**Hand-over after the customer visit: swimming turtle for the bath**

The customer is a small brand that sells bath toys through its own web shop, for children of three and up. They want a wind-up turtle that swims by itself, driven by its two front flippers. Their present toy comes back for three reasons: flippers broken in the parcel or by a child, a drive that dies after being forced, and black water inside.

What they need:

- 100,000 a year. It is a cheap toy, and cost matters a great deal.
- It ships in a carton with 145 x 120 x 50 mm of room inside. Mass is no more than 80 g.
- One full wind takes ten turns or fewer by a small wet hand. It then swims for at least 15 seconds and crosses a bath, about 1.2 m.
- It floats back up. Even full of water it must stay afloat, with buoyancy of at least 1.2 times its weight.
- Water that gets in must run out when the toy is lifted. It lives in warm, soapy water and is put away wet.
- Children will keep winding when it is full, hold the flippers while it runs, and force them both ways. None of that may break it.
- It must pass the toy-safety abuse tests the customer works to: a press of 136 N on the back, and a pull of 70 N, along and across, on every part a child can grip. Nothing may come off.
- The back has two colours, and the colour mustn't rub or chip off.
- No batteries.

It doesn't have to fit anything else. The customer has no preference for how or where it is made. They would like it to look like a friendly turtle from above, since that is the picture in the shop.

The designer's answer:

**What the bath and the parcel ask**

Three loads size the toy: 136 N down on the back, 70 N on anything that sticks out, and the few newton millimetres a small spring can give. The first two want thick pieces. The third wants almost no friction. The carton allows 120 mm of width, which limits the flippers.

**Let the water in**

A sealed hull is the obvious way to float. But the winding shaft and both flippers would need seals. If a lip on each end of a 3 mm cross shaft drags with only 1 N, the two take 2 x 1 x 1.5 = 3 N mm, which is all the torque the flippers will get. A leaking seal also traps the black water the customer complains of.

So the body floods and drains, through four 3 mm holes in the belly and 4 mm holes in the motor case. Buoyancy comes from a closed-cell foam float under the back, and from air in the head and upper arms, which are welded shut. The float's bulk lies aft of the shoulders, where it balances the air in the head.

**Flippers that turn, and fold**

Flapping flippers need a crank, and blades that feather on the way back. Flippers that turn on one cross shaft push aft under the body and return above it, with no linkage.

Stretched out, the blades span nearly 170 mm, too wide for the carton. Each blade therefore swings on an elbow pin. Folded aft, the toy is 107 mm wide. The elbow opens 80 degrees, short of dead centre, so the first turn flings the blade back. It also lets a pulled blade line up with the pull. The blades are polypropylene, which bends where ABS would snap.

**Winding from the tail**

A knob on the flank would keep all shafts parallel. But a folded blade passes about 6.5 mm from the shell's side, so fingers couldn't turn a knob there. The knob goes to the tail, between the feet, and a crown gear turns the drive through a right angle.

**Spring, gears and torque**

The spring is stainless 301 strip, 0.1 x 8.5 mm and 484 mm long. Wound solid at 1250 MPa it gives 1250 x 8.5 x 0.1² / 6 = 17.7 N mm; at seven turns, about 17.

Driving the flippers directly would give seven strokes, over in about a second. Three stages, 28:12, 25:15 and 24:16, step up by 5.8, so seven turns give 41 strokes. The shoulders then get 17 / 5.8 = 3 N mm, about 2 after losses. Lifting both blades clear of the water takes about 0.5 N mm. The spring falls to about 5 N mm when nearly run down, which leaves some 0.6 at the shoulders, so the last strokes may stall.

At the 16.8 mm knob, a full spring and up to 12 N mm of clicking ask for 29 / 8.4 = 3.5 N at the rim.

**A drive that gives way**

- Wound too far, the spring's outer loop lifts out of its slot in the barrel at an estimated 20 to 35 N mm and drops into the next.
- A flipper forced forward clicks the ratchet.
- A flipper forced back winds the spring until the loop slips, at about 35 / 5.8 = 6 N mm plus friction.

Two cases have no slip. One is the knob turned the wrong way against a held flipper, which pawls and teeth must carry. The other is one flipper twisted against the other, which the pressed joints of the cross shaft must carry.

**The shaft a child leans on**

A 70 N load at the elbow acts 44.5 mm from the centre line. The motor case holds the shaft out to 11.6 mm, so the moment is 70 x 32.9 = 2300 N mm. In a 3 mm shaft that is 870 MPa; in a 2 mm shaft it would be 2900. The cross shaft is therefore 3 mm, in 420 stainless hardened to 48 HRC, good for about 1300 MPa. The model doesn't call for that hardness yet, nor does the sum count the knurl's notch. Seats in the belly back the arms' hubs after 0.2 mm. The 1.5 mm elbow pin is held on both sides of a 4 mm fork: 70 x 4 / 8 = 35 N mm, or 106 MPa.

The arbor and compound pin are 2 mm, in 304. All shafts run in plain, greased half-round seats with 0.15 mm of play. Ball bearings would cost too much for a cheap toy.

**A press on the back**

The back is a green shell with eight windows, filled from below by one brown moulding. The colour is the plastic itself, so it can't rub off as paint would. That moulding has two cross-shaped posts that stand on the motor case, and the case lies on saddles in the belly. The press goes straight down: 136 N over two sections of 8.6 mm² is 8 MPa.

The head's neck has a flange trapped in the seam, and an eye that drops on a peg of the belly. Each foot fills a corner of the tail and is clamped by a body screw.

**How the pieces are made**

At 100,000 a year every solid plastic piece is injection moulded: ABS for body, head, upper arms, feet, knob, collar and motor case, polypropylene for the blades, and acetal for gears, ratchet and barrel, which slide. That asks for draft, walls mostly of 1 to 2 mm, and openings the mould halves can shut off. Of these pieces only the arm base needs a side core, for its shaft socket. The left arm is the right one turned over, so one pair of moulds serves both.

The float is foam expanded in a mould. Shafts are cut and knurled wire, and the spring is coiled strip. Six 2.3 x 8 mm tapping screws are bought. There are no cables or hoses.

**Assembly and service**

The spring goes into its barrel. Ratchet, main gear, crown gear, barrel, collar and knob go on the arbor. The three shafts are laid in the lower case, each gear rolling into mesh, and the upper case is pressed on. Arms and head are welded. The brown plates are staked into the shell, and the float is pushed on.

Then the feet go into the belly, followed by the motor with its two screws, the arms in phase on the cross shaft, the head, and the back with four screws from below. Those four open the toy again. The arms and head can't be opened.

**Check against the brief**

- Carton: met, at 130 x 107 x 45 mm in 145 x 120 x 50, packed with the blades folded aft.
- Mass: met, under 80 g. The estimate is 53 g, and the pieces as sized may come nearer 61 g.
- Floating when flooded: to be tested. I estimate 85 cm³ against 61 g, or 1.4 times.
- Back up: to be tested. I expect it to lie about 4 degrees nose up at rest and 10 at full wind.
- Ten turns or fewer: to be tested. A full wind takes seven, as long as the flippers are held while the winding hand takes a new grip. A small wet hand's grip isn't shown: the feet leave 2.4 mm beside the knob. If children can't turn it, it must stand further aft.
- 15 seconds and 1.2 m: to be tested. I estimate 20 seconds at 0.08 m/s, or 1.6 m, with no stalled strokes. If stalls cut that short, the strip must be wider.
- Draining: holes are provided in the body and each room of the motor. The two pockets that ribs shut in under the feet's roots still need one each. How much water clings inside is to be tested.
- Warm, soapy water and wet storage: to be tested. The hardened 420 shaft resists rust less well than the 304 ones; if it rusts, it needs another grade.
- Overwinding, and flippers held or forced: covered by the slipping loop and the ratchet, to be tested. The weak cases are the knob turned backward against a held flipper, and one flipper twisted against the other. Their torques must be worked out, and a slip added where a piece is too weak.
- Press of 136 N: to be tested; 8 MPa in the posts, but the case's 1 mm roof under them has still to be worked out.
- Pull of 70 N: to be tested, above all the pressed joints of arms and knob. A toe may move some 2.6 mm, and a blade loaded across its tip bends at about 23 N, a third of the pull. Whether it then tears is to be calculated; if so, its root must be wider.
- Colour: met, since it goes right through.
- No batteries: met.
- A friendly turtle from above: to be tested with the customer.
- Volume: met; moulding, coiling and wire cutting all suit 100,000 a year.
- Cost: not costed, which must be done before release. Thirty-six pieces are many for a cheap toy, and most of the small ones are in the motor.

design.py (build123d, millimetres) builds the pieces and their assembly, and ends with product, the parts list, where each made piece names the folder of its shop programs. Its other words: bodies: what moves as one, the first standing still; joins: how the copies of a body hold; joints: a tree, each at 0 in the pose drawn; stops: copies that meet at the end of a range; couples: gears, screws, belts and cables; followers: pushed along until they touch; springs: their two ends; order: each copy with the way it comes from, and how far; show: about six seconds of the product at work; set: formed after fitting; limbs: a latch, tab or flap that bends as part of its piece; yearly: how many are made in a year; spec: the ratings, loads, sizes and flows of such a product; balances: it walks, flies, swims or balances. Part 1 of 2:

FILE: design.py
"""Wind-up . x across, y toward the tail, z up; the origin lies on the floor under the shoulder axis."""

import math
from functools import cache
from itertools import accumulate

from build123d import *
from build123d.topology import SkipClean


# ---- Body
AXIS_Z = 13  # height of knob, gears, shoulders and feet
SEAM_Z = 25  # between belly and shell
WALL = 1.2
DRAFT = 1
RIB_DRAFT = 0.5
BOSS_DRAFT, HOLE_DRAFT = 1.2, 0.7
PLAY = 0.1

# ---- Shell: the right half of its outline, each place with the edge of the plate field inside it
RIM = [((0, -24.4), (0, -14.2)), ((4.5, -24.4), (3.7, -14.6)), ((9, -24.1), (7.3, -15.8)), ((13, -22.4), (10.8, -16.5)),
       ((16.7, -19.3), (14.4, -15.1)), ((20.5, -14.5), (18.2, -11.6)), ((24, -8.7), (22.1, -6.9)), ((27.5, -2.2), (25.8, -1)),
       ((30.3, 4.5), (28.7, 5.1)), ((31.8, 11), (30.3, 11.3)), ((32, 17.5), (30.5, 17.5)), ((31, 24), (29.5, 23.6)),
       ((28.9, 30), (27.4, 29.3)), ((25.8, 35.6), (24.4, 34.5)), ((22.8, 40.2), (21.5, 38.1)), ((19.8, 43.5), (18.6, 39.8)),
       ((15.6, 45.5), (14.6, 39.8)), ((10.5, 44.4), (10, 39.6)), ((5, 44.6), (5, 39.5)), ((0, 45), (0, 39.5))]
RIM_WALL = 1.4
BEAD_HIGH, BEAD_R, BEAD_DEEP = 1.3, 0.6, 0.9  # the rim's rolled edge, above and below the dome
DOME_Y, DOME_Z, DOME_R = 13.5, 3.5, 41  # centre and radius of the dome
OVAL_Y, OVAL_X_R, OVAL_Y_R, OVAL_RIB = 14.4, 13.6, 16.6, 3
RIBS = [((0, 32.5), 90, 2.4), ((11.5, 27), 26, 2.6), ((15, 11.5), -19.5, 2.8), ((10, -0.1), -61, 2.8)]  # start, heading, width
RIB_THICK, WINDOW_R = 1.1, 1.5
PLATE_PROUD, PLATE_THICK, PLATE_EDGE_R, WEB_THICK, WEB_LAP = 0.45, 1.75, 0.4, 1.1, 1.3
PLATE_LAND = 0.9
STUDS = [(12.2, 27.2), (10, -0.3)]  # under the joints of the ribs
STUD_D, STUD_HEAD_D, STUD_HEAD_H, STUD_SEAT_D, STUD_GRIP = 2, 3.2, 0.7, 4.6, 4.4
HOLD_DOWNS, HOLD_DOWN_W, HOLD_DOWN_T = [(0, 5), (0, 23)], 5, 0.95  # posts that stand on the motor and bear a press on the back
WEB_INSET = 2.6

# ---- Float: its bulk lies aft, where it balances the air in the head and bears the paddles' reaction
FLOAT_INSET, FLOAT_FRONT, FLOAT_TOP, FLOAT_GAP = 3.4, 0, 36, 0.6
SKIRT_Y, SKIRT_LOW, FLOAT_TAIL_LOW = 16, 12, 17.6  # it reaches down beside the motor, and into the tail

# ---- Tail
TAIL_HALF, TAIL_Y, TAIL_R, LEDGE_Z, LEDGE_R = 15.5, 49.5, 2, 28.6, 1.6
HOOD_Y, HOOD_WALL = 40.6, 1.6  # behind this line the shell reaches down to the axis
TAIL_FLOOR, TAIL_BILGE_R = 1.2, 9
STOP_X, STOP_W, STOP_OUT, STOP_LOW = 11.6, 2, 3.2, 18.5  # the small post beside the knob

# ---- Belly: the right half of its brim and of its flat bottom
BOWL = [((0, -22.9), (0, -7)), ((7, -22.5), (3, -6.8)), ((12.8, -19.6), (5.8, -5.5)), ((18.3, -13.3), (8.2, -2.5)),
        ((23.2, -5.3), (10.2, 2)), ((27.4, 4), (11.6, 8)), ((29.4, 14), (12.2, 14)), ((28.6, 23), (11.8, 19.5)),
        ((25.3, 31.5), (10.4, 24.5)), ((19.8, 38), (8, 28)), ((10.5, 40), (4.3, 29.5)), ((0, 40), (0, 29.7))]
BOWL_FULLNESS, BOWL_FLARE = 2.3, 0.16
BRIM_INSET, BRIM_THICK = 0.7, 1.4
LIP_INSET, LIP_W, LIP_H = RIM_WALL + 0.15, 0.9, 0.8
CHEEK_X, CHEEK_WALL, ARCH_R = 22, 1.3, 10.6
SHOULDER_SEAT_D, SHOULDER_BLOCK_X, SHAFT_SLOT_W = 8.4, 18.4, 3.4  # the seats back the arms' hubs when a child leans on a flipper
DRAINS, DRAIN_D = [(7, 0), (7, 15)], 3
SADDLES_Y, SADDLE_W, SADDLE_HALF, SADDLE_TOP = (3, 20), 1, 8, 6
SCREWS = [(8.4, -19.1), (8, 43)]
SCREW_D, SCREW_L, SCREW_HEAD_D, PILOT_D, PILOT_TOP = 2.3, 8, 4.4, 1.8, 28
BOSS_D, BOSS_Z, WELL_D, WELL_WALL, SCREW_HOLE_D = 4.6, 17, 4.8, 1.2, 2.6

# ---- Head: y, half width, height of the crown, depth of the jaw
HEAD = [(-57.7, 0, 0, 0), (-56, 6.9, 5.4, 4.4), (-54, 9.6, 7.7, 6.1), (-51, 12.1, 10.2, 7.8), (-48, 13.7, 12, 8.9), (-44.5, 14.6, 13.1, 9.5),
        (-39, 13.5, 13.2, 9.5), (-34, 12.2, 11.8, 8.8), (-30, 11, 9.7, 7.8), (-27, 9.6, 7.7, 6.8), (-24.9, 8.4, 6.1, 6)]
BROW_X, BROW_Y, BROW_WIDE, BROW_LONG, BROW_HIGH = 6.8, -47.5, 3.4, 5.5, 2.4
# the ridge of the beak, between the eyes: the right half of its foot, and its height
BEAK, BEAK_HIGH = [(0, -56), (1.8, -55.2), (3.3, -52.6), (3.9, -49.4), (3, -46.2), (1.4, -43.6), (0, -42.4)], 1.2
# the edge of the right eye: x, y, and the height and width of its lid
EYE = [(12.2, -43.4, 0.7, 1.7), (11, -44, 0.9, 2), (9.3, -45.6, 1, 2.2), (7.7, -47.8, 1, 2.2), (6.4, -50.2, 0.9, 2), (5.5, -52.6, 0.8, 1.8),
       (5.3, -54.1, 0.6, 1.5), (6.6, -54.2, 0.45, 1.4), (8.6, -53.1, 0.4, 1.4), (10.6, -51.4, 0.4, 1.4), (12.1, -49.2, 0.4, 1.4),
       (12.9, -46.7, 0.4, 1.4), (12.9, -44.4, 0.5, 1.5)]
EYE_BULGE = 0.7
THROAT_Y, THROAT_HALF, THROAT_HIGH = -24.8, 8.5, 6.2
NECK_HALF, NECK_HIGH, NECK_FLANGE, NECK_FLANGE_Y, NECK_FLANGE_T = 4, 3.3, 1.2, -23.1, 2
NAPE_WALL, NECK_WALL = 1.9, 1.6
HEAD_PEGS_Y = (-31, -51)
PEG_D, PEG_L, PEG_BOSS_D = 2, 2.5, 4.2
NECK_EYE_Y, NECK_EYE_T, NECK_POST_D = -17.6, 3, 3.2  # the jaw's eye lies on a peg of the belly

# ---- Upper arm: x, front edge, rear edge, half height
ARM = [(22, -5.4, 5, 5), (25, -8.2, 7.5, 7), (30, -10, 9.4, 8.2), (35, -9.5, 9.5, 8.2), (39, -8.1, 9.1, 7.7), (42, -6.3, 8.3, 6.9),
       (44, -4.7, 7.3, 5.9), (46, -2.4, 5.8, 4.3), (47.9, 1.9, 1.9, 0)]
ARM_ROOT_X, ARM_ROOT_WALL, ARM_WALL = CHEEK_X + 0.5, 3.5, 1.1
CUFF_Y, CUFF_HALF, CUFF_HIGH, CUFF_END = -0.4, 9.1, 4, 30
ARM_HUB_D, ARM_HUB_X, SLEEVE_D, SLEEVE_X, ARM_PEG_X = 8, 18, 6, 11.9, 33
ELBOW = (44.5, 2.4)
ELBOW_PIN_D, ELBOW_PIN_L, ELBOW_SEAT_D, ELBOW_HOLE_D = 1.5, 8, 1.48, 1.7
ELBOW_BOSS_D, FORK_GAP, FORK_RIB = 3.8, 4, 1.4

# ---- Blade: its edge from the heel round the tip to the spur
HEEL_R, HEEL_END_Y = 5.2, 10.5
BLADE = [(39.1, 13), (38.7, 17), (38.5, 23), (38.4, 30), (38, 36), (37.6, 39.5), (38.2, 42.1), (40.1, 43.1), (43.4, 42), (48.8, 38),
         (52.3, 34), (53.7, 29), (52.8, 24), (50.9, 20), (49.5, 16), (48.6, 10.5), (49, 6), (50.6, 2), (52.3, 0), (53, -2.2), (52.5, -3.7)]
NUB, NUB_D, NUB_T = (39.7, 11.9), 1.8, 1.2  # the small pip on the inner edge
SPUR_L, SPUR_ANGLE = 7.8, 10
ELBOW_SWING = 90 - SPUR_ANGLE  # short of dead centre, so that the first turn flings a fallen blade back to the body
CREASE_Y, CREASE_ANGLE = 11.5, 20  # the flat land in the fork ends in a slanted crease, which passes this y behind the elbow
BLADE_T, BLADE_TIP_T, BLADE_EDGE_R = 3.6, 1.6, 0.7
BLADE_SPINE_X, BLADE_CAMBER, BLADE_DROOP, BLADE_KINK, KINK_RUN = 42, 3.4, 2, 1.2, 4

# ---- Rear foot: y, inner edge, outer edge, height, depth
FOOT = [(41.3, 15.5, 15.5, 0, 0), (42.4, 12.6, 18.7, 3, 1.7), (44, 11.5, 20.6, 4.4, 2.1), (46, 11.2, 22.2, 5.2, 2.2), (50, 11, 23.7, 5.4, 2.2),
        (54, 10.8, 24, 4.9, 2.2), (58, 10.5, 23.6, 4.1, 2), (62, 10.4, 22.4, 3.2, 1.8), (66, 11.3, 20.8, 2.4, 1.5),
        (69, 12.7, 19.1, 1.7, 1.2), (71, 14.1, 17.6, 1.1, 0.8), (72.2, 15.9, 15.9, 0, 0)]
SOLE = [(45, 18.5, 18.5, 0), (47, 16, 21.2, 5.2), (50, 13.9, 22.3, 6.6), (54, 12.8, 22.5, 6.3), (58, 12.3, 22.1, 5.5),
        (62, 12, 20.8, 4.6), (65.5, 13.4, 18.8, 3.5), (67, 16, 16, 0)]  # the hollow under it
SOLE_Z = -3.2
# Its root fills the tail's corner and ends in a cap over the rear screw's well. The screw clamps that cap
ROOT_X, ROOT_Y, ROOT_LOW, ROOT_HIGH, ROOT_LAP = 11.6, HOOD_Y + 0.2, 2.2, BOSS_Z - AXIS_Z, 0.2
CAP_BORE, CAP_WALL, CAP_T = WELL_D + 2 * WELL_WALL + PLAY, 1.2, 1.3
ROOT_CORES, ROOT_CORE_D, ROOT_RIB = [(13, 47), (14.4, 44.2)], 1.6, 1.2

# ---- Knob and collar
KNOB_D, KNOB_Y, KNOB_H, KNOB_RIBS, FLUTE_D, FLUTE_DEEP, KNOB_EDGE_R = 16.8, 52.3, 5, 18, 1.5, 0.6, 0.5
FLUTE_TURN = -6
KNOB_HUB_D, KNOB_HUB_Y, COLLAR_BORE = 5, 46, 5.7
COLLAR_D, COLLAR_Y, COLLAR_T, COLLAR_STEP_D, COLLAR_LIP_D, COLLAR_LIP_T = 19.2, 50.3, 1.8, 17.6, 18, 0.7
TAB_R, TAB_W, TAB_T, TAB_ANGLE = 11.7, 4, 1.1, 28
SPIGOT_D, SPIGOT_FLATS, SPIGOT_Y, SPIGOT_BORE = 10, 9, 47.7, 6.8

# ---- Spring motor
MODULE, PRESSURE, SHIFT, THINNING = 0.5, 20, 0.3, 0.04
MAIN_Z, FIRST_PINION_Z, WHEEL_Z, SECOND_PINION_Z, CROWN_Z, OUTPUT_Z = 28, 12, 25, 15, 24, 16  # a step-up of 5.8
LAY_X = MODULE * (MAIN_Z + FIRST_PINION_Z) / 2
SHAFT_D, CROSS_SHAFT_D, SHAFT_CHAMFER, LEAD_IN = 2, 3, 0.3, 0.3
SEAT_PLAY, GEAR_PLAY, END_PLAY = 0.15, 0.1, 0.2
GRIP = 0.03  # every pressed shaft is knurled: its crests stand about 0.1 proud and cut 0.12 into the bore; they aren't drawn
HUB_D, OUTPUT_HUB_D, THRUST_D, THRUST_L = 4.4, 5.2, 3.4, 0.3

# Gears, from the cross shaft aft. The crown gear and the main gear both run on the arbor.
# Its teeth push the crown gear aft against the main gear, so its end play lies in front of it
BRIDGE_Y, BRIDGE_T, BRIDGE_X = 1.8, 1.6, -2.6
CROWN_Y, CROWN_TIP_Y = BRIDGE_Y + BRIDGE_T + END_PLAY, MODULE * (OUTPUT_Z / 2 + SHIFT - 1)
CROWN_TOOTH_H, CROWN_WEB = 1.1, 1.2
CROWN_TOOTH = [(5.9, 0.3, 1), (6.2, 0.36, 1.3), (6.9, 0.15, 1.5)]  # radius, thickness at the tip and at the root
OUTPUT_X, OUTPUT_W, OUTPUT_HUB_X, OUTPUT_HUB_L = -7.5, 2.4, -8.6, 5.2  # the hub's gated end stands clear of the bridge
WHEEL_Y, WHEEL_W, FIRST_PINION_W = 6.6, 2.4, 4.3
MAIN_Y, MAIN_W = 9.8, 4
CUP_D, CUP_FLOOR, CUP_DEEP, MAIN_RECESS_D, MAIN_WEB = 15.6, 1.2, 3.4, 9.6, 1.4

# Ratchet. A click's holding face rises over CLICK_LEAN degrees of the cup: so steep that the spring presses the pawls into it, wet or greased
CLICKS, CLICK_TIP_R, CLICK_ROOT_R, CLICK_LEAN = 12, 6.25, 6.75, 2
PAWL_R, PAWL_T, PAWL_W, PAWL_ROOT, PAWL_TIP, PAWL_NOSE, SPOKE_W = 5.5, 1, 3.2, -52, 45, 20, 2.4
PAWL_Y = MAIN_Y + MAIN_W + CUP_FLOOR + PLAY
CORE_D, NOTCH_R, NOTCH_RAMP = 6, 1.8, 110  # turned backward, the core's ramp lifts the spring's inner hook and passes under it

# Case
ROOM_R, CASE_WALL, CASE_END, CASE_FRONT = 9.2, 1, 1.3, -6.5
LOBE_R, LOBE_WALL = 7, 1.2
LOBE_FRONT, LOBE_REAR, LOBE_WALLS_X = 4.4, MAIN_Y + MAIN_W + LOBE_WALL, (7.5, 8.2)  # its two walls reach in to the crown and to the cup
LAY_PIN_Y = LOBE_FRONT - END_PLAY  # the end of its seat stops the compound pin, so the gated front of its wheel runs free
CROSS_SEAT_D, CROSS_SEAT_X = 6, SLEEVE_X - 0.3
SPRING_WALL_Y, CORE_PASS_D = PAWL_Y + PAWL_W + 0.3, CORE_D + 0.8

# Mainspring and barrel
STRIP_T, STRIP_W, STRIP_MODULUS, WIND_TURNS = 0.1, 8.5, 190000, 7
SOLID_STRESS = 1250  # MPa when the spring is wound solid; each packed coil is formed so much more open than it then lies
OPEN_COILS = (3.05, 3.05, 3.7, 4.4)  # the strip's radius at each half turn, from the core to the packed coils
PACKED_TURNS, COIL_PITCH, LAST_COIL_R = 10, 0.22, 8.03  # they lie on one another, and are drawn a little apart
HOOK_R, INNER_HOOK_L, OUTER_LOOP = 0.55, 0.6, 320
BARREL_D, BARREL_BORE, BARREL_FLOOR = 18.3, 16.2, 1
# The round back of the outer loop lies on the undercut flank of a slot. Overwound, it lifts out at 20 to 35 N mm and drops into the next
SLOTS, SLOT_W, SLOT_LEAN = 8, 1.8, 28
LUG_X, LUG_W, LUG_H = 6, 2.4, 2
BARREL_Y = SPRING_WALL_Y + CASE_WALL + 0.15
SPRING_Y, BARREL_DEEP = BARREL_Y + PLAY, STRIP_W + 3 * PLAY

CASE_REAR = BARREL_Y + BARREL_DEEP + BARREL_FLOOR + 0.15 + CASE_END
CASE_DRAINS_Y, CASE_DRAIN_D, CASE_VENT_X = (-1.5, 7, 14.5, 24), 4, -5
EAR_X, EAR_OUT, EAR_D, EAR_T, CASE_PEG_L = 5, 2.7, 5.4, 1.7, 5
CASE_PEGS = [(-EAR_X, CASE_FRONT - EAR_OUT), (EAR_X, CASE_REAR + EAR_OUT)]
CASE_SCREWS = [(-x, y) for x, y in CASE_PEGS]
EARS = CASE_PEGS + CASE_SCREWS
POST_D, POST_FLOOR = 4.6, 4.8
ARBOR_Y, ARBOR_L, CROSS_SHAFT_L, LAY_PIN_L = BRIDGE_Y, 52, 49, 11

SkipClean.clean = False  # faces stay unmerged, since merging fails across the seam of a closed loft
STANDING = (Align.CENTER, Align.CENTER, Align.MIN)
ALONG_Y = Rot(-90, 0, 0)
ALONG_X = Rot(0, 90, 0)


# ======== Curves and skins

def slope(degrees):
    return math.tan(math.radians(degrees))


def polar(radius, degrees):
    return radius * math.cos(math.radians(degrees)), radius * math.sin(math.radians(degrees))


def paired(places):
    """Each place and its mirror image."""
    return [(side * x, y) for x, y in places for side in (1, -1)]


def all_round(half):
    """A whole outline from its right half, anticlockwise from the tail."""
    return [Vector(-x, y) for x, y in half[:0:-1]] + [Vector(x, y) for x, y in half[:-1]]


def knots(points):
    return [0, *accumulate((b - a).length for a, b in zip(points, points[1:] + points[:1]))]


def ring(points, steps=None):
    """A smooth closed curve through the points."""
    return Wire([Edge.make_spline(points, periodic=True, parameters=steps or knots(points))])


def inset(points, distance):
    """An anticlockwise outline, moved inward."""
    moved = []
    for before, here, after in zip(points[-1:] + points[:-1], points, points[1:] + points[:1]):
        way = ((here - before).normalized() + (after - here).normalized()).normalized()
        moved.append(here + Vector(-way.Y, way.X) * distance)
    return moved


def level(points, z):
    return [Vector(p.X, p.Y, z) for p in points]


def oval(degrees, fullness):
    """A point of a unit oval: fullness 2 is a circle, more is squarer."""
    c, s = polar(1, degrees)
    size = (abs(c) ** fullness + abs(s) ** fullness) ** (1 / fullness)
    return c / size, s / size


def skin(rings, steps):
    return Shell.make_loft([Vertex(r) if isinstance(r, Vector) else ring(r, steps) for r in rings]).faces()


def closed(faces):
    return Solid(Shell(faces)).fix()


def hoop(strips, steps):
    """A solid ring whose strips of skin run from its outer foot round to its inner foot."""
    foot = Face(ring(strips[0][0], steps), [ring(strips[-1][-1], steps)])
    return closed([foot, *(face for strip in strips for face in skin(strip, steps))])


def wall_round(points, z0, z1, draft=0.0):
    """The solid inside an outline, which shrinks with the draft from z0 to z1."""
    steps = knots(points)
    return Solid.make_loft([ring(level(points, z0), steps), ring(level(inset(points, abs(z1 - z0) * slope(draft)), z1), steps)], True)


def between(rows, s):
    """The values at s on smooth curves through the rows."""
    k = max(i for i in range(len(rows) - 1) if rows[i][0] <= s + 1e-9)
    a, b = rows[k], rows[k + 1]
    before, after = rows[max(k - 1, 0)], rows[min(k + 2, len(rows) - 1)]
    h = b[0] - a[0]
    t = (s - a[0]) / h
    return [(1 + 2 * t) * (1 - t) ** 2 * a[i] + t * t * (3 - 2 * t) * b[i]
            + h * t * (1 - t) * ((1 - t) * (b[i] - before[i]) / (b[0] - before[0]) - t * (after[i] - a[i]) / (after[0] - a[0]))
            for i in range(1, len(a))]


def spindle(rows, along, wall=0.0, fullness=2.2, swell=None, count=18):
    """A limb on the plane z = 0, through rows of (place along it, one edge, other edge, height[, depth]).
    A row of no width is a round tip. With wall: the room inside. swell(x, y) raises its top."""
    squares = [(s, (a + b) / 2, ((b - a) / 2) ** 2, *(h * h for h in heights)) for s, a, b, *heights in rows]
    first, last = (0 if squares[0][2] else 0.03) + rows[0][0], rows[-1][0] - (0 if squares[-1][2] else 0.03)
    u0, u1 = 90 if squares[0][2] else 180, 90 if squares[-1][2] else 0
    c0, c1 = polar(1, u0)[0], polar(1, u1)[0]
    places = [first + (last - first) * (polar(1, u0 + (u1 - u0) * k / count)[0] - c0) / (c1 - c0) for k in range(count + 1)]
    cuts = [(s, v[0], *map(math.sqrt, v[1:])) for s in places for v in [between(squares, s)]]
    halves = [[] for _ in rows[0][3:]]
    for k, (s, middle, half, *heights) in enumerate(cuts):
        a, b = cuts[max(k - 1, 0)], cuts[min(k + 1, count)]
        lean = math.atan2((b[2] + b[3] - a[2] - a[3]) / 2, b[0] - a[0])
        s, thin = s + wall * math.sin(lean), wall * math.cos(lean)
        for edges, high, side in zip(halves, heights, (1, -1)):
            points = []
            for i in range(17):
                across, up = oval(180 * i / 16, fullness)
                t = middle + (half - thin - up * (high - thin) * slope(DRAFT)) * across
                x, y = (s, t) if along == "X" else (t, s)
                points.append(Vector(x, y, side * up * (high - thin + (up * swell(x, y) if swell else 0)) * (0 < i < 16)))
            edges.append(Edge.make_spline(points[::side], parameters=list(range(17))))
    if len(halves) == 2:
        return Solid.make_loft([Wire(pair) for pair in zip(*halves)])
    faces = Shell.make_loft([Wire([e]) for e in halves[0]]).faces()
    chords = [Edge.make_line(halves[0][k] @ 0, halves[0][k] @ 1) for k in (0, -1)]
    sides = [e for e in faces[0].edges() if abs((e @ 0.5).Z) < 1e-4]
    return closed([*faces, Face(Wire([*chords, *sides])), *(Face(Wire([halves[0][k], chords[k]])) for k in (0, -1))])


def post(x, y, z0, z1, d, draft=RIB_DRAFT):
    """A round post that is d across at z1, and thicker toward z0."""
    return Solid.make_cone(d / 2 + abs(z1 - z0) * slope(draft), d / 2, abs(z1 - z0), Plane((x, y, z0), z_dir=(0, 0, z1 - z0)))


def socket(x, y, z0, z1, d, draft=RIB_DRAFT):
    """A hole that is d across at z1, with a lead-in at its mouth z0."""
    mouth = d + 2 * abs(z1 - z0) * slope(draft)
    hole = post(x, y, z0, z1, d, draft) if draft else rod((x, y, z0), (0, 0, z1 - z0), d, abs(z1 - z0))
    return hole.fuse(post(x, y, z0, z0 + math.copysign(LEAD_IN + 0.1, z1 - z0), mouth - 0.2, 45))


def rod(start, way, d, length):
    return Solid.make_cylinder(d / 2, length, Plane(start, z_dir=way))


def slab(x0, x1, y0, y1, z0, z1, draft=0.0):
    """A block of these sizes at z0, which shrinks with the draft toward z1."""
    shrink = 2 * abs(z1 - z0) * slope(draft)
    ends = [Wire.make_rect(abs(x1 - x0) - less, abs(y1 - y0) - less, Plane.XY.offset(z)).translate(((x0 + x1) / 2, (y0 + y1) / 2, 0))
            for z, less in ((z0, 0), (z1, shrink))]
    corners = [[w.edges()[k] @ 0 for k in range(4)] for w in ends]
    sides = [Face(Wire.make_polygon([corners[0][k - 1], corners[0][k], corners[1][k], corners[1][k - 1]])) for k in range(4)]
    return closed([*sides, *map(Face, ends)])


def mirrored(part):
    with BuildPart() as other:
        add(part.mirror(Plane.YZ))
    return other.part


# ======== Shell, plates and float

OUTLINE = all_round([edge for edge, _ in RIM])
FIELD = all_round([field for _, field in RIM])


def dome_z(x, y):
    return DOME_Z + math.sqrt(DOME_R ** 2 - x ** 2 - (y - DOME_Y) ** 2)


def dome(deep):
    """The ball whose surface lies so deep under the top of the ribs."""
    return Solid.make_sphere(DOME_R - deep, Plane((0, DOME_Y, DOME_Z), x_dir=(0, 0, -1), z_dir=(0, 1, 0)))


def rim_strip(foot_inset, top_inset, top_high):
    """Rings of the rim from the seam up to a line beside the field, which lies top_high over the dome."""
    rings = []
    for k in range(8):
        out, up = oval(90 * k / 7, 2.4)
        points = []
        for foot, top, edge in zip(inset(OUTLINE, foot_inset), inset(FIELD, -top_inset), FIELD):
            high, run = dome_z(edge.X, edge.Y) + top_high - SEAM_Z, top - foot
            lean = min(high * slope(2) / run.length, 0.7)
            points.append(foot + run * (lean * up + (1 - lean) * (1 - out)) + Vector(0, 0, SEAM_Z + high * up))
        rings.append(points)
    return rings


def field_ring(out, high):
    return [p + Vector(0, 0, dome_z(edge.X, edge.Y) + high) for p, edge in zip(inset(FIELD, -out), FIELD)]


@cache
def rim():
    bead = [field_ring(BEAD_R - c, BEAD_HIGH - BEAD_R + s) for c, s in (polar(BEAD_R, a) for a in (90, 60, 30, 0))]
    face = [bead[-1], field_ring(0, -BEAD_DEEP)]
    return hoop([rim_strip(0, BEAD_R, BEAD_HIGH), bead, face, rim_strip(RIM_WALL, 0, -BEAD_DEEP)[::-1]], knots(OUTLINE))


@cache
def under_rim():
    """The room under the rim, to the middle of its wall."""
    middle = rim_strip(RIM_WALL / 2, BEAD_R / 2, 0)
    return hoop([middle, [middle[-1], level(inset(FIELD, 0.6), SEAM_Z)]], knots(OUTLINE))


def fields(gap, outline):
    """The eight fields between the ribs, gap smaller all round, as far as the outline."""
    with BuildSketch() as sketch:
        add(Face(ring(outline)))
        with Locations((0, OVAL_Y)):
            Ellipse(OVAL_Y_R + OVAL_RIB + gap, OVAL_X_R + OVAL_RIB + gap, rotation=90, mode=Mode.SUBTRACT)
        for (x, y), heading, width in RIBS:
            for side in (1, -1) if x else (1,):
                with Locations(Location((side * x, y), 90 + side * (heading - 90))):
                    Rectangle(30, width + 2 * gap, align=(Align.MIN, Align.CENTER), mode=Mode.SUBTRACT)
        near = [v for v in sketch.vertices() if math.hypot(v.X / (OVAL_X_R + OVAL_RIB + gap), (v.Y - OVAL_Y) / (OVAL_Y_R + OVAL_RIB + gap)) < 1.001]
        corners = [v for v in near if any(e.geom_type == GeomType.LINE and v in e.vertices() for e in sketch.edges())]
        fillet(corners, max(WINDOW_R - gap, 0.6))
        with Locations((0, OVAL_Y)):
            Ellipse(OVAL_X_R - gap, OVAL_Y_R - gap)
    return sketch.sketch


def neck(play, y0, y1, z, grown=0.0):
    """The neck, a rounded rectangle in section, which the seam keeps from turning."""
    with BuildPart() as part:
        with BuildSketch(Plane((0, y0, z), x_dir=(1, 0, 0), z_dir=(0, 1, 0))):
            RectangleRounded(2 * (NECK_HALF + play + grown), 2 * (NECK_HIGH + play + grown), NECK_HIGH - 1 + play + grown)
        extrude(amount=y1 - y0)
    return part.part


def spigot(play):
    with BuildSketch() as sketch:
        Circle(SPIGOT_D / 2 + play)
        Rectangle(SPIGOT_FLATS + 2 * play, 2 * SPIGOT_D, mode=Mode.INTERSECT)
    return sketch.sketch


@cache
def seats(front):
    """The openings in the seam for the neck, the collar and the two feet, whose openings begin at front."""
    with BuildPart() as collar:
        with BuildSketch(Plane((0, TAIL_Y - 2.2, AXIS_Z), x_dir=(1, 0, 0), z_dir=(0, 1, 0))):
            add(spigot(PLAY / 2))
        extrude(amount=30)
    roots = [slab(side * (ROOT_X - PLAY / 2), side * 60, front, 60, AXIS_Z - ROOT_LOW, AXIS_Z + ROOT_HIGH) for side in (1, -1)]
    return [neck(PLAY / 2, -50, NECK_FLANGE_Y + 0.5, SEAM_Z), collar.part, *roots]


def flange_room(side):
    """The pocket behind the throat, on whose face the neck's flange bears."""
    room = neck(2 * PLAY, NECK_FLANGE_Y - 0.3, NECK_FLANGE_Y + 4, SEAM_Z, NECK_FLANGE)
    return room.intersect(slab(-9, 9, NECK_FLANGE_Y - PLAY, -10, SEAM_Z - side * 2, SEAM_Z + side * 8, DRAFT))


def tail_plan(less, front):
    with BuildSketch() as sketch:
        with Locations((0, front)):
            Rectangle(2 * (TAIL_HALF - less), TAIL_Y - less - front, align=(Align.CENTER, Align.MIN))
        fillet(sketch.vertices().group_by(Axis.Y)[-1], max(TAIL_R - less, 0.6))
    return sketch.sketch


def ledge(less):
    with BuildPart() as part:
        with BuildSketch(Plane.XY.offset(SEAM_Z)):
            add(tail_plan(less, HOOD_Y + 0.5))
        extrude(amount=LEDGE_Z - less - SEAM_Z)
        if not less:
            fillet(part.edges().group_by(Axis.Z)[-1].sort_by(Axis.Y)[1:], LEDGE_R)
    return part.part


def hood():
    """The tail's wall under the ledge, which grows thinner toward its lower edge."""
    with BuildPart() as part:
        with BuildSketch(Plane.XY.offset(SEAM_Z)):
            add(tail_plan(0, HOOD_Y))
            add(tail_plan(HOOD_WALL, HOOD_Y - 1), mode=Mode.SUBTRACT)
        extrude(amount=AXIS_Z - SEAM_Z, taper=DRAFT)
    return part.part


def throat(side):
    """The short collar against which the head lies: side 1 on the shell, -1 on the belly."""
    with BuildPart() as part:
        with BuildSketch(Plane((0, THROAT_Y, SEAM_Z), x_dir=(1, 0, 0), z_dir=(0, 1, 0))):
            Ellipse(THROAT_HALF, THROAT_HIGH)
        extrude(amount=5)
        add(slab(-12, 12, THROAT_Y + 0.02, THROAT_Y + 4.6, SEAM_Z, SEAM_Z + side * 8, DRAFT), mode=Mode.INTERSECT)
    return part.part


def stud_seat_z(x, y):
    return dome_z(x, y) - STUD_GRIP


def stud(x, y, staked):
    """A stud under the ribs, with its head, or with the tail of which the head is formed."""
    seat = stud_seat_z(x, y)
    tail = 0 if staked else STUD_HEAD_H * (STUD_HEAD_D / STUD_D) ** 2 * 1.025
    with BuildPart() as part:
        add(post(x, y, seat + 8, seat - tail, STUD_D - 2 * tail * slope(HOLE_DRAFT), HOLE_DRAFT))
        add(dome(RIB_THICK / 2), mode=Mode.INTERSECT)
        if staked:
            add(rod((x, y, seat), (0, 0, -1), STUD_HEAD_D, STUD_HEAD_H))
    return part.part


def make_shell(staked=True):
    with BuildPart() as ribs:
        add(dome(0))
        add(dome(RIB_THICK), mode=Mode.SUBTRACT)
        add(wall_round(inset(FIELD, -BEAD_R), SEAM_Z, 50), mode=Mode.INTERSECT)
        extrude(fields(0, inset(FIELD, -3)), 50, dir=(0, 0, 1), mode=Mode.SUBTRACT)
    with BuildPart() as bosses:
        add([post(x, y, 45, BOSS_Z, BOSS_D, BOSS_DRAFT) for x, y in paired(SCREWS)])
        add(under_rim().fuse(slab(-13, 13, -30, 50, 0, SEAM_Z + 0.5), slab(-13, 13, 30, 50, SEAM_Z, LEDGE_Z - HOOD_WALL / 2)), mode=Mode.INTERSECT)
    with BuildPart() as inner:  # the roots of the hood
        add([slab(side * (TAIL_HALF - HOOD_WALL), side * TAIL_HALF, HOOD_Y, TAIL_Y - 3, SEAM_Z, 37, -DRAFT) for side in (1, -1)])
        add(under_rim(), mode=Mode.INTERSECT)
    with BuildPart() as shell:
        add(ledge(0))
        add(under_rim(), mode=Mode.SUBTRACT)
        add(rim())
        add(ledge(HOOD_WALL), mode=Mode.SUBTRACT)
        add(ribs.part)
        add(inner.part)
        add(hood())
        add(throat(1).cut(under_rim()))
        add(bosses.part)
        for z in (STOP_LOW, SEAM_Z + 1.2):
            add(slab(STOP_X - STOP_W / 2, STOP_X + STOP_W / 2, TAIL_Y - 1, TAIL_Y + STOP_OUT, SEAM_Z, z, DRAFT))
        add([*seats(HOOD_Y - 1), *flange_room(1)], mode=Mode.SUBTRACT)
        add([socket(x, y, BOSS_Z, PILOT_TOP, PILOT_D - 0.15, HOLE_DRAFT) for x, y in paired(SCREWS)], mode=Mode.SUBTRACT)
        add([stud(x, y, staked) for x, y in paired(STUDS)])
    return shell.part


def under_edge(deep):
    """A flat-topped ring under the outer edge of the plates, which gives that edge a land."""
    top_out, top_in = field_ring(3, -deep), field_ring(-2, -deep)
    foot_out, foot_in = level(top_out, SEAM_Z - 5), level(top_in, SEAM_Z - 5)
    return hoop([[foot_out, top_out], [top_out, top_in], [top_in, foot_in]], knots(FIELD))


def plate_pads():
    pads, land = [], under_edge(PLATE_LAND)
    for field in fields(PLAY, inset(FIELD, PLAY * 1.5)).faces():
        if field.center().X > -1:
            with BuildPart() as pad:
                extrude(field.translate((0, 0, SEAM_Z - 3)), 30, dir=(0, 0, 1))
                add(dome(-PLATE_PROUD), mode=Mode.INTERSECT)
                fillet(pad.faces().filter_by(GeomType.SPHERE).edges(), PLATE_EDGE_R)
                add(dome(PLATE_THICK - PLATE_PROUD), mode=Mode.SUBTRACT)
                add(land, mode=Mode.SUBTRACT)
            pads += [pad.part, pad.part.mirror(Plane.YZ)] if field.center().X > 1 else [pad.part]
    return pads


def make_plates():
    web_top = RIB_THICK + 0.03
    with BuildPart() as web:  # joins the plates under the ribs
        add(dome(web_top))
        add(dome(web_top + WEB_THICK), mode=Mode.SUBTRACT)
        add(wall_round(inset(FIELD, WEB_INSET), SEAM_Z, 50), mode=Mode.INTERSECT)
        extrude(fields(WEB_LAP, inset(FIELD, -3)), 50, dir=(0, 0, 1), mode=Mode.SUBTRACT)
    with BuildPart() as posts:
        for x, y in HOLD_DOWNS:
            add([slab(x - a / 2, x + a / 2, y - b / 2, y + b / 2, AXIS_Z + ROOM_R + CASE_WALL, 50, -RIB_DRAFT)
                 for a, b in ((HOLD_DOWN_W, HOLD_DOWN_T), (HOLD_DOWN_T, HOLD_DOWN_W))])
        add([post(x, y, 50, stud_seat_z(x, y), STUD_SEAT_D) for x, y in paired(STUDS)])
        add(dome(web_top + 0.08), mode=Mode.INTERSECT)
    with BuildPart() as plates:
        add(web.part)
        add(plate_pads())
        add(posts.part)
        add([rod((x, y, SEAM_Z), (0, 0, 1), STUD_D + 0.25, 30) for x, y in paired(STUDS)], mode=Mode.SUBTRACT)
    return plates.part


def make_float():
    deep, case_r = RIB_THICK + 0.03 + WEB_THICK, ROOM_R + CASE_WALL + FLOAT_GAP
    with BuildPart() as skirt:
        add(bowl(WALL + FLOAT_GAP))
        add(slab(-40, 40, SKIRT_Y, 60, SEAM_Z + 1, SKIRT_LOW, DRAFT), mode=Mode.INTERSECT)
        with BuildSketch(Plane.XY.offset(SEAM_Z)):
            add(tail_plan(HOOD_WALL + FLOAT_GAP, CASE_REAR))
        extrude(amount=FLOAT_TAIL_LOW - SEAM_Z, taper=DRAFT)
        with BuildSketch(Plane.XZ):  # the tunnel over the motor
            with Locations((0, AXIS_Z)):
                Circle(case_r)
            x, z = polar(case_r, 3)
            flare = x + (AXIS_Z + z) * slope(3)
            Polygon((-flare, 0), (flare, 0), (x, AXIS_Z + z), (-x, AXIS_Z + z), align=None)
        extrude(amount=-CASE_REAR - FLOAT_GAP, mode=Mode.SUBTRACT)
        add(slab(-TAIL_HALF, TAIL_HALF, CASE_REAR, 60, FLOAT_TAIL_LOW + 0.1, 0, -DRAFT), mode=Mode.SUBTRACT)
    with BuildPart() as foam:
        add(wall_round(inset(FIELD, FLOAT_INSET), SEAM_Z, 50, DRAFT))
        add(dome(deep), mode=Mode.INTERSECT)
        add(slab(-40, 40, FLOAT_FRONT, 60, SEAM_Z - 1, FLOAT_TOP, DRAFT), mode=Mode.INTERSECT)
        add(skirt.part)
        add([post(x, y, 50, SEAM_Z - 3, HOLD_DOWN_W - 0.2) for x, y in HOLD_DOWNS], mode=Mode.SUBTRACT)
        add([post(x, y, 50, stud_seat_z(x, y) - STUD_HEAD_H - 0.3, STUD_SEAT_D + 0.6, 2) for x, y in paired(STUDS)], mode=Mode.SUBTRACT)
        for x, y in paired(SCREWS[1:]):  # notches for the rear bosses
            with BuildSketch(Plane.XY.offset(SEAM_Z + 1)):
                with Locations((x + math.copysign(5, x), y + 5)):
                    RectangleRounded(10 + BOSS_D + 2 * FLOAT_GAP, 10 + BOSS_D + 2 * FLOAT_GAP, BOSS_D / 2)
            extrude(amount=-10, taper=-DRAFT, mode=Mode.SUBTRACT)
    return foam.part


# ======== Belly

@cache
def bowl(wall):
    """The belly's bowl; with a wall, the room inside it."""
    top, bottom = inset(all_round([t for t, _ in BOWL]), wall * 0.85), inset(all_round([b for _, b in BOWL]), wall / 4)
    top_z, steps, rings = SEAM_Z if wall else SEAM_Z - BRIM_THICK, knots(top), []
    for k in range(10):
        out, down = oval(90 * k / 9, BOWL_FULLNESS)
        out += BOWL_FLARE * (1 - down - out)
        rings.append(ring(level([b + (t - b) * out for t, b in zip(top, bottom)], top_z - (top_z - wall) * down), steps))
    return Solid.make_loft(rings)


@cache
def tail_trough(wall):
    with BuildPart() as part:
        add(slab(wall - TAIL_HALF, TAIL_HALF - wall, 22 + 3 * wall, TAIL_Y - wall, SEAM_Z, TAIL_FLOOR + wall, DRAFT))
        fillet(part.edges().group_by(Axis.Z)[0].filter_by(Axis.Y), TAIL_BILGE_R - wall)
        fillet(part.faces().sort_by(Axis.Y)[-1].edges().sort_by(Axis.Z)[:-1], TAIL_R - wall)
    return part.part


@cache
def shoulder_arches(wall):
    """The recesses in which the upper arms turn."""
    radius = ARCH_R + wall
    with BuildPart() as part:
        with BuildSketch(Plane.YZ.offset(CHEEK_X - 4)):
            with Locations((0, AXIS_Z)):
                Circle(radius)
            y, z = polar(radius, 3)
            flare = y + (AXIS_Z + z + 1) * slope(3)
            Polygon((-flare, -1), (flare, -1), (y, AXIS_Z + z), (-y, AXIS_Z + z), align=None)
        extrude(amount=20)
        split(bisect_by=Plane((CHEEK_X - wall, 0, SEAM_Z), z_dir=(1, 0, slope(-DRAFT))))
        mirror(about=Plane.YZ)
    return part.part


def screw_seat_z(y):
    """Where a screw's head bears. At the tail a foot's cap lies between the well and the shell's boss."""
    return BOSS_Z - WALL - (CAP_T if y > 0 else 0)


def wells(wall):
    """The wells of the screws; those under the neck are open to the front."""
    with BuildPart() as part:
        for x, y in paired(SCREWS):
            top = screw_seat_z(y) + (WALL if wall else 0)
            with BuildSketch(Plane.XY.offset(top)):
                if y > 0:
                    with Locations((x, y)):
                        Circle(WELL_D / 2 + wall)
                else:
                    with Locations((x, y - 5)):
                        SlotCenterToCenter(10, WELL_D + 2 * wall, rotation=90)
            extrude(amount=-top, taper=-RIB_DRAFT)
    return part.part


def cheek_step():
    """The inner face of the right cheek. A hub's seat is a cradle inside it and an arch outside it, so that it needs no side core."""
    return Plane((CHEEK_X - CHEEK_WALL - 0.05, 0, SEAM_Z), z_dir=(1, 0, slope(-DRAFT)))


@cache
def shoulder_cradles():
    """The cradles, and the slots through which the cross shaft comes down."""
    with BuildPart() as part:
        add(rod((SHOULDER_BLOCK_X - 1, 0, AXIS_Z), (1, 0, 0), SHOULDER_SEAT_D, 6))
        split(bisect_by=cheek_step(), keep=Keep.BOTTOM)
        add(slab(SHOULDER_BLOCK_X, CROSS_SHAFT_L / 2 + 0.5, -SHAFT_SLOT_W / 2, SHAFT_SLOT_W / 2, AXIS_Z + 2, 30, -DRAFT))
        mirror(about=Plane.YZ)
    return part.part


def shoulder_mouths():
    with BuildPart() as part:
        with BuildSketch(Plane.YZ.offset(SHOULDER_BLOCK_X)):
            with Locations((0, AXIS_Z)):
                Circle(SHOULDER_SEAT_D / 2 + 0.02)
            y, z = polar(SHOULDER_SEAT_D / 2 + 0.02, DRAFT)
            flare = y + (AXIS_Z + z) * slope(DRAFT)
            Polygon((-flare, 0), (flare, 0), (y, AXIS_Z + z), (-y, AXIS_Z + z), align=None)
        extrude(amount=6)
        split(bisect_by=cheek_step())
        mirror(about=Plane.YZ)
    return part.part


def hood_gap():
    """Where the shell's hood takes the place of the belly's wall."""
    return slab(-TAIL_HALF + PLAY, TAIL_HALF - PLAY, HOOD_Y + PLAY, 80, AXIS_Z, 35, -DRAFT)


def floor_holes():
    drains = [rod((x, y, -1), (0, 0, 1), DRAIN_D, 4) for x, y in paired(DRAINS)]
    return drains + [rod((x, y, screw_seat_z(y)), (0, 0, 1), SCREW_HOLE_D, WALL) for x, y in paired(SCREWS)]


def make_belly():
    def hull(wall):
        return bowl(wall).fuse(tail_trough(wall)).cut(shoulder_arches(CHEEK_WALL * wall / WALL))

    with BuildPart() as fittings:
        add([slab(-SADDLE_HALF, SADDLE_HALF, y - SADDLE_W / 2, y + SADDLE_W / 2, SADDLE_TOP, 0, -RIB_DRAFT) for y in SADDLES_Y])
        add(Pos(0, 0, AXIS_Z) * case_tube(CASE_WALL), mode=Mode.SUBTRACT)
        add([post(x, y, 0, AXIS_Z - EAR_T, PEG_BOSS_D if (x, y) in CASE_PEGS else POST_D) for x, y in EARS])
        add([post(0, NECK_EYE_Y, 0, SEAM_Z - NECK_EYE_T, NECK_POST_D), post(0, NECK_EYE_Y, SEAM_Z - NECK_EYE_T, SEAM_Z - PLAY, PEG_D - PLAY)])
        add(wells(WELL_WALL))
        (x, y), seat, half = SCREWS[1], AXIS_Z - ROOT_LOW, SHOULDER_SEAT_D / 2 + WALL
        for side in (1, -1):
            add(slab(side * SHOULDER_BLOCK_X, side * CHEEK_X, -half, half, AXIS_Z, 0, -RIB_DRAFT))
            # two ribs tie each rear well to the walls, and carry the foot's root
            add(slab(side * x, side * TAIL_HALF, y - ROOT_RIB / 2, y + ROOT_RIB / 2, seat, 0, -RIB_DRAFT))
            add(slab(side * x - ROOT_RIB / 2, side * x + ROOT_RIB / 2, y, TAIL_Y, seat, 0, -RIB_DRAFT))
        add(hull(WALL / 2), mode=Mode.INTERSECT)
    with BuildPart() as lip:
        add(wall_round(inset(OUTLINE, LIP_INSET), SEAM_Z, SEAM_Z + LIP_H, 8))
        add(wall_round(inset(OUTLINE, LIP_INSET + LIP_W), SEAM_Z, SEAM_Z + LIP_H), mode=Mode.SUBTRACT)
        add(slab(-12, 12, -30, -15, SEAM_Z, 30), mode=Mode.SUBTRACT)
    with BuildPart() as belly:
        add(bowl(0))
        add(tail_trough(0).cut(hood_gap()))
        add(wall_round(inset(OUTLINE, BRIM_INSET), SEAM_Z, SEAM_Z - BRIM_THICK, 2).cut(hood_gap()))
        add([throat(-1), *(post(x, y, SEAM_Z - 1, BOSS_Z - WALL, WELL_D + 2 * WELL_WALL + 0.3) for x, y in paired(SCREWS[:1]))])
        add(shoulder_arches(0), mode=Mode.SUBTRACT)
        add(hull(WALL), mode=Mode.SUBTRACT)
        add(lip.part)
        add(hood_gap(), mode=Mode.SUBTRACT)
        add(fittings.part)
        add([wells(0), shoulder_cradles(), *seats(ROOT_Y - PLAY / 2), *flange_room(-1), *floor_holes()], mode=Mode.SUBTRACT)
        add(shoulder_mouths(), mode=Mode.SUBTRACT)
        add([post(x, y, SEAM_Z + 2, BOSS_Z, BOSS_D + 2 * PLAY, BOSS_DRAFT) for x, y in paired(SCREWS[:1])], mode=Mode.SUBTRACT)
        for places, d in ((CASE_PEGS, PEG_D), (CASE_SCREWS, PILOT_D - 0.05)):
            add([socket(x, y, AXIS_Z - EAR_T, POST_FLOOR, d) for x, y in places], mode=Mode.SUBTRACT)
    return belly.part


# ======== Head

def brows(x, y):
    return BROW_HIGH * math.exp(-((abs(x) - BROW_X) / BROW_WIDE) ** 2 - ((y - BROW_Y) / BROW_LONG) ** 2)


@cache
def skull(column, wall=0.0):
    """Half of the head, dome up: column 2 of its rows is the crown, 3 the jaw."""
    return spindle([(row[0], -row[1], row[1], row[column]) for row in HEAD], "Y", wall, swell=brows if column == 2 else None)


def crown_skin():
    return skull(2).faces().sort_by(SortBy.AREA)[-1]


def on_skin(start, way):
    return crown_skin().find_intersection_points(Axis(start, way))[0][0]


def beak():
    """The ridge that rises between the brows and runs down to the nose."""
    plan = all_round(BEAK)
    centre = sum(plan, Vector()) / len(plan)

    def contour(size, high):
        spots = [on_skin(centre + (p - centre) * size + Vector(0, 0, 30), (0, 0, -1)) for p in plan]
        return [p + crown_skin().normal_at(p) * high for p in spots]

    buried = contour(1.1, -0.3)
    strips = [[contour(0, BEAK_HIGH)[0], *(contour(size, BEAK_HIGH * (1 - size ** 2)) for size in (0.25, 0.5, 0.75)), buried],
              [buried, contour(0, -4)[0]]]
    return closed([face for strip in strips for face in skin(strip, knots(plan))])


def eye():
    """The right eyeball inside its lids."""
    edge = [on_skin((x, y, 30), (0, 0, -1)) for x, y, _, _ in EYE]
    normals = [crown_skin().normal_at(p) for p in edge]
    centre, gaze = sum(edge, Vector()) / len(edge), sum(normals, Vector()).normalized()
    outward = [(b - a).cross(n).normalized() for a, b, n in zip(edge[-1:] + edge[:-1], edge[1:] + edge[:1], normals)]

    def lid(wide, high, lift):
        return [p + o * row[3] * wide + n * (row[2] * high + lift) for p, o, n, row in zip(edge, outward, normals, EYE)]

    def ball(size):
        return [on_skin(centre + (p - centre) * size + gaze * 6, -gaze) + gaze * (0.15 + EYE_BULGE * (1 - size ** 2)) for p in edge]

    crease, buried = lid(0, 0, 0.15), lid(1.2, 0, -0.6)
    strips = [[ball(0)[0], ball(0.25), ball(0.5), ball(0.75), crease],
              [crease, lid(0.15, 0.8, 0.05), lid(0.38, 1, 0), lid(0.7, 0.55, 0), lid(1, 0, -0.12), buried],
              [buried, centre - gaze * 4]]
    return closed([face for strip in strips for face in skin(strip, knots(edge))])


def head_half(column):
    back = HEAD[-1][0]
    with BuildPart() as room:
        add(skull(column, WALL))
        split(bisect_by=Plane((0, back - NAPE_WALL, 0), z_dir=(0, -1, -slope(DRAFT))))
        add(neck(0, back - NAPE_WALL - 1, NECK_FLANGE_Y, 0, -NECK_WALL))
    with BuildPart() as half:
        add(skull(column))
        split(bisect_by=Plane((0, back - 0.02, 0), z_dir=(0, -1, -slope(DRAFT))))
        if column == 2:
            add([eye(), eye().mirror(Plane.YZ), beak()])
        with BuildPart() as stub:
            add(neck(0, back - 1, NECK_FLANGE_Y + 0.5, 0))
            add(neck(0, NECK_FLANGE_Y - 0.1, NECK_FLANGE_Y + NECK_FLANGE_T + 0.1, 0, NECK_FLANGE).intersect(
                slab(-10, 10, NECK_FLANGE_Y, NECK_FLANGE_Y + NECK_FLANGE_T, 0, 8, DRAFT)))
            split(bisect_by=Plane.XY)
        add(room.part, mode=Mode.SUBTRACT)
        with BuildPart():  # bosses of the pegs
            add([post(0, y, 20, 0, PEG_BOSS_D if column == 2 else PEG_D + 0.3) for y in HEAD_PEGS_Y])
            add(skull(column, WALL / 2), mode=Mode.INTERSECT)
    return half.part


def peg(x, y):
    return post(x, y, 0, -PEG_L, PEG_D - 0.2, 2)


def make_head_crown():
    with BuildPart() as crown:
        add(head_half(2))
        add([socket(0, y, 0, between(HEAD, y)[1] - WALL - 0.6, PEG_D - 0.1) for y in HEAD_PEGS_Y], mode=Mode.SUBTRACT)
    return crown.part


def make_head_jaw():
    with BuildPart() as jaw:
        add(head_half(3))
        add([peg(0, y) for y in HEAD_PEGS_Y])
        half = PEG_BOSS_D / 2 - PLAY  # the eye behind the flange
        add(slab(-half, half, NECK_FLANGE_Y + NECK_FLANGE_T / 2, NECK_EYE_Y, 0, NECK_EYE_T, DRAFT))
        add(post(0, NECK_EYE_Y, 0, NECK_EYE_T, PEG_BOSS_D, DRAFT))
        add(socket(0, NECK_EYE_Y, NECK_EYE_T, 0, PEG_D), mode=Mode.SUBTRACT)
    return jaw.part


# ======== Flippers and feet

def spur_root():
    return Vector(ELBOW) + Vector(polar(HEEL_R, -90 - SPUR_ANGLE))


def fork_room(back, z0, z1, draft):
    """The room of the blade in the arm. Its straight wall stops the heel, folded, and the spur, swung out."""
    with BuildPart() as room:
        add(slab(ELBOW[0] - HEEL_R - back, 55, -15, 15, z0, z1, draft))
        add(post(*ELBOW, z0, z1, 2 * (HEEL_R + 0.3 + back - (z1 - z0) * slope(draft)), draft or RIB_DRAFT))
    return room.part


def fork():
    return fork_room(0.02, -FORK_GAP / 2, FORK_GAP / 2, 0)


def hub_roof(over):
    """Where the hub passes the arm's root it has two flanks at 45 degrees, so that the weld runs on across it and shuts the arm."""
    y, z = polar(ARM_HUB_D / 2, 45)
    with BuildPart() as roof:
        with BuildSketch(Plane.YZ.offset(ARM_HUB_X)):
            with BuildLine():
                Polyline((-y, z), (-y - z, 0), (y + z, 0), (y, z))
                ThreePointArc((y, z), (0, ARM_HUB_D / 2), (-y, z))
            make_face()
        extrude(amount=12)
        add(slab(ARM_ROOT_X - over, ARM_ROOT_X + ARM_ROOT_WALL + over, -10, 10, 0, 10, DRAFT), mode=Mode.INTERSECT)
    return roof.part


def arm_hub():
    """A sleeve on the cross shaft, which swells to the journal in the belly's seat."""
    end = ARM_ROOT_X + ARM_ROOT_WALL - 0.5
    with BuildPart() as hub:
        with BuildSketch():
            Polygon((SLEEVE_X, 0), (end, 0), (end, ARM_HUB_D / 2 - 0.02), (ARM_HUB_X, ARM_HUB_D / 2 - 0.02),
                    (ARM_HUB_X - 1.5, SLEEVE_D / 2), (SLEEVE_X, SLEEVE_D / 2), align=None)
        revolve(axis=Axis.X)
    return hub.part

def arm_half(peg_boss_d):
    """Half of the right upper arm, dome up."""
    with BuildPart() as room:
        add(spindle(ARM, "X", ARM_WALL))
        split(bisect_by=Plane((ARM_ROOT_X + ARM_ROOT_WALL, 0, 0), z_dir=(1, 0, -slope(DRAFT))))
    with BuildPart() as fittings:  # stop rib and bosses
        add(fork_room(FORK_RIB, 0, 10, -RIB_DRAFT))
        add(fork_room(0, 0, 10, RIB_DRAFT), mode=Mode.SUBTRACT)
        add([post(*ELBOW, 10, 0, ELBOW_BOSS_D), post(ARM_PEG_X, 0, 10, 0, peg_boss_d)])
        add(spindle(ARM, "X", ARM_WALL / 2), mode=Mode.INTERSECT)
    with BuildPart() as half:
        with BuildSketch(Plane.YZ.offset(ARM_ROOT_X - 1)):
            with Locations((CUFF_Y, 0)):
                Ellipse(CUFF_HALF, CUFF_HIGH)
        extrude(amount=CUFF_END - ARM_ROOT_X + 1)
        split(bisect_by=Plane.XY)
        add(spindle(ARM, "X"))
        split(bisect_by=Plane((ARM_ROOT_X, 0, 0), z_dir=(1, 0, -slope(DRAFT))))
        add(room.part, mode=Mode.SUBTRACT)
        add(fittings.part)
        add(fork(), mode=Mode.SUBTRACT)
    return half.part


def shaft_socket():
    """The blind hole in the hub, with its lead-in."""
    d = CROSS_SHAFT_D - GRIP
    mouth = Solid.make_cone(d / 2 + LEAD_IN, d / 2, LEAD_IN, Plane((SLEEVE_X, 0, 0), z_dir=(1, 0, 0)))
    return mouth.fuse(rod((SLEEVE_X, 0, 0), (1, 0, 0), d, CROSS_SHAFT_L / 2 - SLEEVE_X))


def make_arm_base():
    """The half with the hub: the lower one of the right arm, the upper one of the left."""
    with BuildPart() as base:
        add(arm_half(PEG_D + 0.3).mirror(Plane.XY))
        add(hub_roof(0))
        add(arm_hub())
        add(shaft_socket(), mode=Mode.SUBTRACT)
        add(post(ARM_PEG_X, 0, 0, PEG_L, PEG_D - 0.2, 2))
        add(socket(*ELBOW, -FORK_GAP / 2, -ELBOW_PIN_L / 2, ELBOW_SEAT_D, 0), mode=Mode.SUBTRACT)
    return base.part


def make_arm_cap():
    with BuildPart() as cap:
        add(arm_half(PEG_BOSS_D))
        add(hub_roof(1), mode=Mode.SUBTRACT)
        add(socket(ARM_PEG_X, 0, 0, between(ARM, ARM_PEG_X)[2] - ARM_WALL - 0.3, PEG_D - 0.1), mode=Mode.SUBTRACT)
        add(socket(*ELBOW, FORK_GAP / 2, ELBOW_PIN_L / 2 + PLAY, ELBOW_PIN_D + PLAY, 0), mode=Mode.SUBTRACT)
    return cap.part


def blade_sheet(top, bottom):
    """The sheet of the blade, between two shares of its thickness: flat as far as the crease, then thinning and
    curling down toward its outer edge and its tip."""
    length, wide = max(y for _, y in BLADE) - CREASE_Y, max(x for x, _ in BLADE) - BLADE_SPINE_X

    def section(aft):
        run = max(aft, 0) / length
        camber = BLADE_CAMBER * math.sin(min(run * 1.3, 1) * math.pi / 2) ** 2
        sunk = BLADE_DROOP * run ** 2.5 + BLADE_KINK * (1 - math.exp(-max(aft, 0) / KINK_RUN))
        line = [Vector(x, CREASE_Y + aft + (x - ELBOW[0]) * slope(CREASE_ANGLE), -sunk - camber * ((x - BLADE_SPINE_X) / wide) ** 2) for x in (28, 46, 64)]
        line[1] = line[1] * 2 - (line[0] + line[2]) / 2
        upper, lower = ([p + Vector(0, 0, share * (BLADE_T + (BLADE_TIP_T - BLADE_T) * run)) for p in line] for share in (top, bottom))
        return Wire([Edge.make_bezier(*upper), Edge.make_line(upper[2], lower[2]), Edge.make_bezier(*lower[::-1]), Edge.make_line(lower[0], upper[0])])

    land, paddle = [section(-33), section(0)], [section(aft) for aft in range(0, 49, 3)]
    return closed([Face(land[0]), *Shell.make_loft(land, True).faces(), *Shell.make_loft(paddle).faces(), Face(paddle[-1])])


def make_right_blade():
    heel, spur_way = Vector(ELBOW) + Vector(-HEEL_R, 0), Vector(polar(1, -SPUR_ANGLE))
    spur = spur_root() + spur_way * SPUR_L
    with BuildPart() as blade:
        with BuildSketch(Plane.XY.offset(-15)):
            with BuildLine():
                Line(heel, (heel.X, HEEL_END_Y))
                Spline((heel.X, HEEL_END_Y), *BLADE, spur, tangents=[(0, 1), -spur_way])
                Line(spur, spur_root())
                TangentArc(spur_root(), heel, tangent=-spur_way)
            make_face()
        extrude(amount=20, dir=(0, 0, 1))
        add(blade_sheet(0.5, -0.5), mode=Mode.INTERSECT)
        sides = [e for f in blade.faces() if abs(f.normal_at().Z) < 0.01 for e in f.edges()]
        fillet([e for e in sides if abs((e % 0.5).Z) < 0.9], BLADE_EDGE_R)
        add(rod((*NUB, -NUB_T / 2), (0, 0, 1), NUB_D, NUB_T))
        add(rod((*ELBOW, -5), (0, 0, 1), ELBOW_HOLE_D, 10), mode=Mode.SUBTRACT)
    return blade.part


def make_left_blade():
    return mirrored(make_right_blade())


def foot_notch(wall):
    """Where the foot lies round the corner of the tail."""
    with BuildPart() as part:
        with BuildSketch(Plane.XY.offset(-4)):
            add(tail_plan(0.15 - wall, 30))
        extrude(amount=12, taper=DRAFT if wall else -DRAFT)
    return part.part


def foot_root():
    """The corner of the tail, and the cap over the screw's well."""
    x, y = SCREWS[1]
    cap_r, corner_r = CAP_BORE / 2 + CAP_WALL, TAIL_R + ROOT_LAP
    side, rear = TAIL_HALF + ROOT_LAP, TAIL_Y + ROOT_LAP
    front = (x + math.sqrt(cap_r ** 2 - (y - ROOT_Y) ** 2), ROOT_Y)
    with BuildPart() as root:
        with BuildSketch() as plan:
            with BuildLine():
                Polyline(front, (side, ROOT_Y), (side, rear - corner_r))
                TangentArc((side, rear - corner_r), (side - corner_r, rear), tangent=(0, 1))
                Polyline((side - corner_r, rear), (ROOT_X, rear), (ROOT_X, y + cap_r), (x, y + cap_r))
                ThreePointArc((x, y + cap_r), (x - cap_r, y), front)
            make_face()
        extrude(plan.sketch, ROOT_HIGH, dir=(0, 0, 1), taper=RIB_DRAFT)
        extrude(plan.sketch, ROOT_LOW, dir=(0, 0, -1), taper=RIB_DRAFT)
    return root.part


def make_right_foot():
    x, y = SCREWS[1]
    with BuildPart() as foot:
        add(spindle(FOOT, "Y"))
        add(foot_notch(0), mode=Mode.SUBTRACT)
        add(spindle(SOLE, "Y", fullness=2.6).translate((0, 0, SOLE_Z)).cut(foot_notch(WALL)), mode=Mode.SUBTRACT)
        add(foot_root())
        add(socket(x, y, -ROOT_LOW, ROOT_HIGH - CAP_T, CAP_BORE), mode=Mode.SUBTRACT)
        add(rod((x, y, 0), (0, 0, 1), SCREW_HOLE_D, ROOT_HIGH), mode=Mode.SUBTRACT)
        add([post(*core, -ROOT_LOW, ROOT_HIGH - 2, ROOT_CORE_D, DRAFT) for core in ROOT_CORES], mode=Mode.SUBTRACT)
    return foot.part


def make_left_foot():
    return mirrored(make_right_foot())


# ======== Knob and collar, along z

def press_bore(z0, z1, shaft_d=SHAFT_D):
    """The hole for a knurled shaft, which enters at z0."""
    return socket(0, 0, z0, z1, shaft_d - GRIP, 0)


def make_knob():
    """Its rim stands on z = 0."""
    with BuildPart() as knob:
        add(post(0, 0, 0, KNOB_H, KNOB_D - 2 * KNOB_H * slope(2), 2))
        fillet(knob.edges().sort_by(Axis.Z)[-1], KNOB_EDGE_R)
        for k in range(KNOB_RIBS):
            x, y = polar(KNOB_D / 2 - FLUTE_DEEP + FLUTE_D / 2, FLUTE_TURN + 360 * k / KNOB_RIBS)
            add(post(x, y, KNOB_H + 1, -1, FLUTE_D - 0.1, 2), mode=Mode.SUBTRACT)
        add(post(0, 0, 0, KNOB_H - WALL, KNOB_D - 2 * (FLUTE_DEEP + WALL), 2), mode=Mode.SUBTRACT)
        add(post(0, 0, KNOB_H - WALL, KNOB_HUB_Y - KNOB_Y, KNOB_HUB_D))
        add(press_bore(KNOB_HUB_Y - KNOB_Y, ARBOR_Y + ARBOR_L - KNOB_Y), mode=Mode.SUBTRACT)
    return knob.part
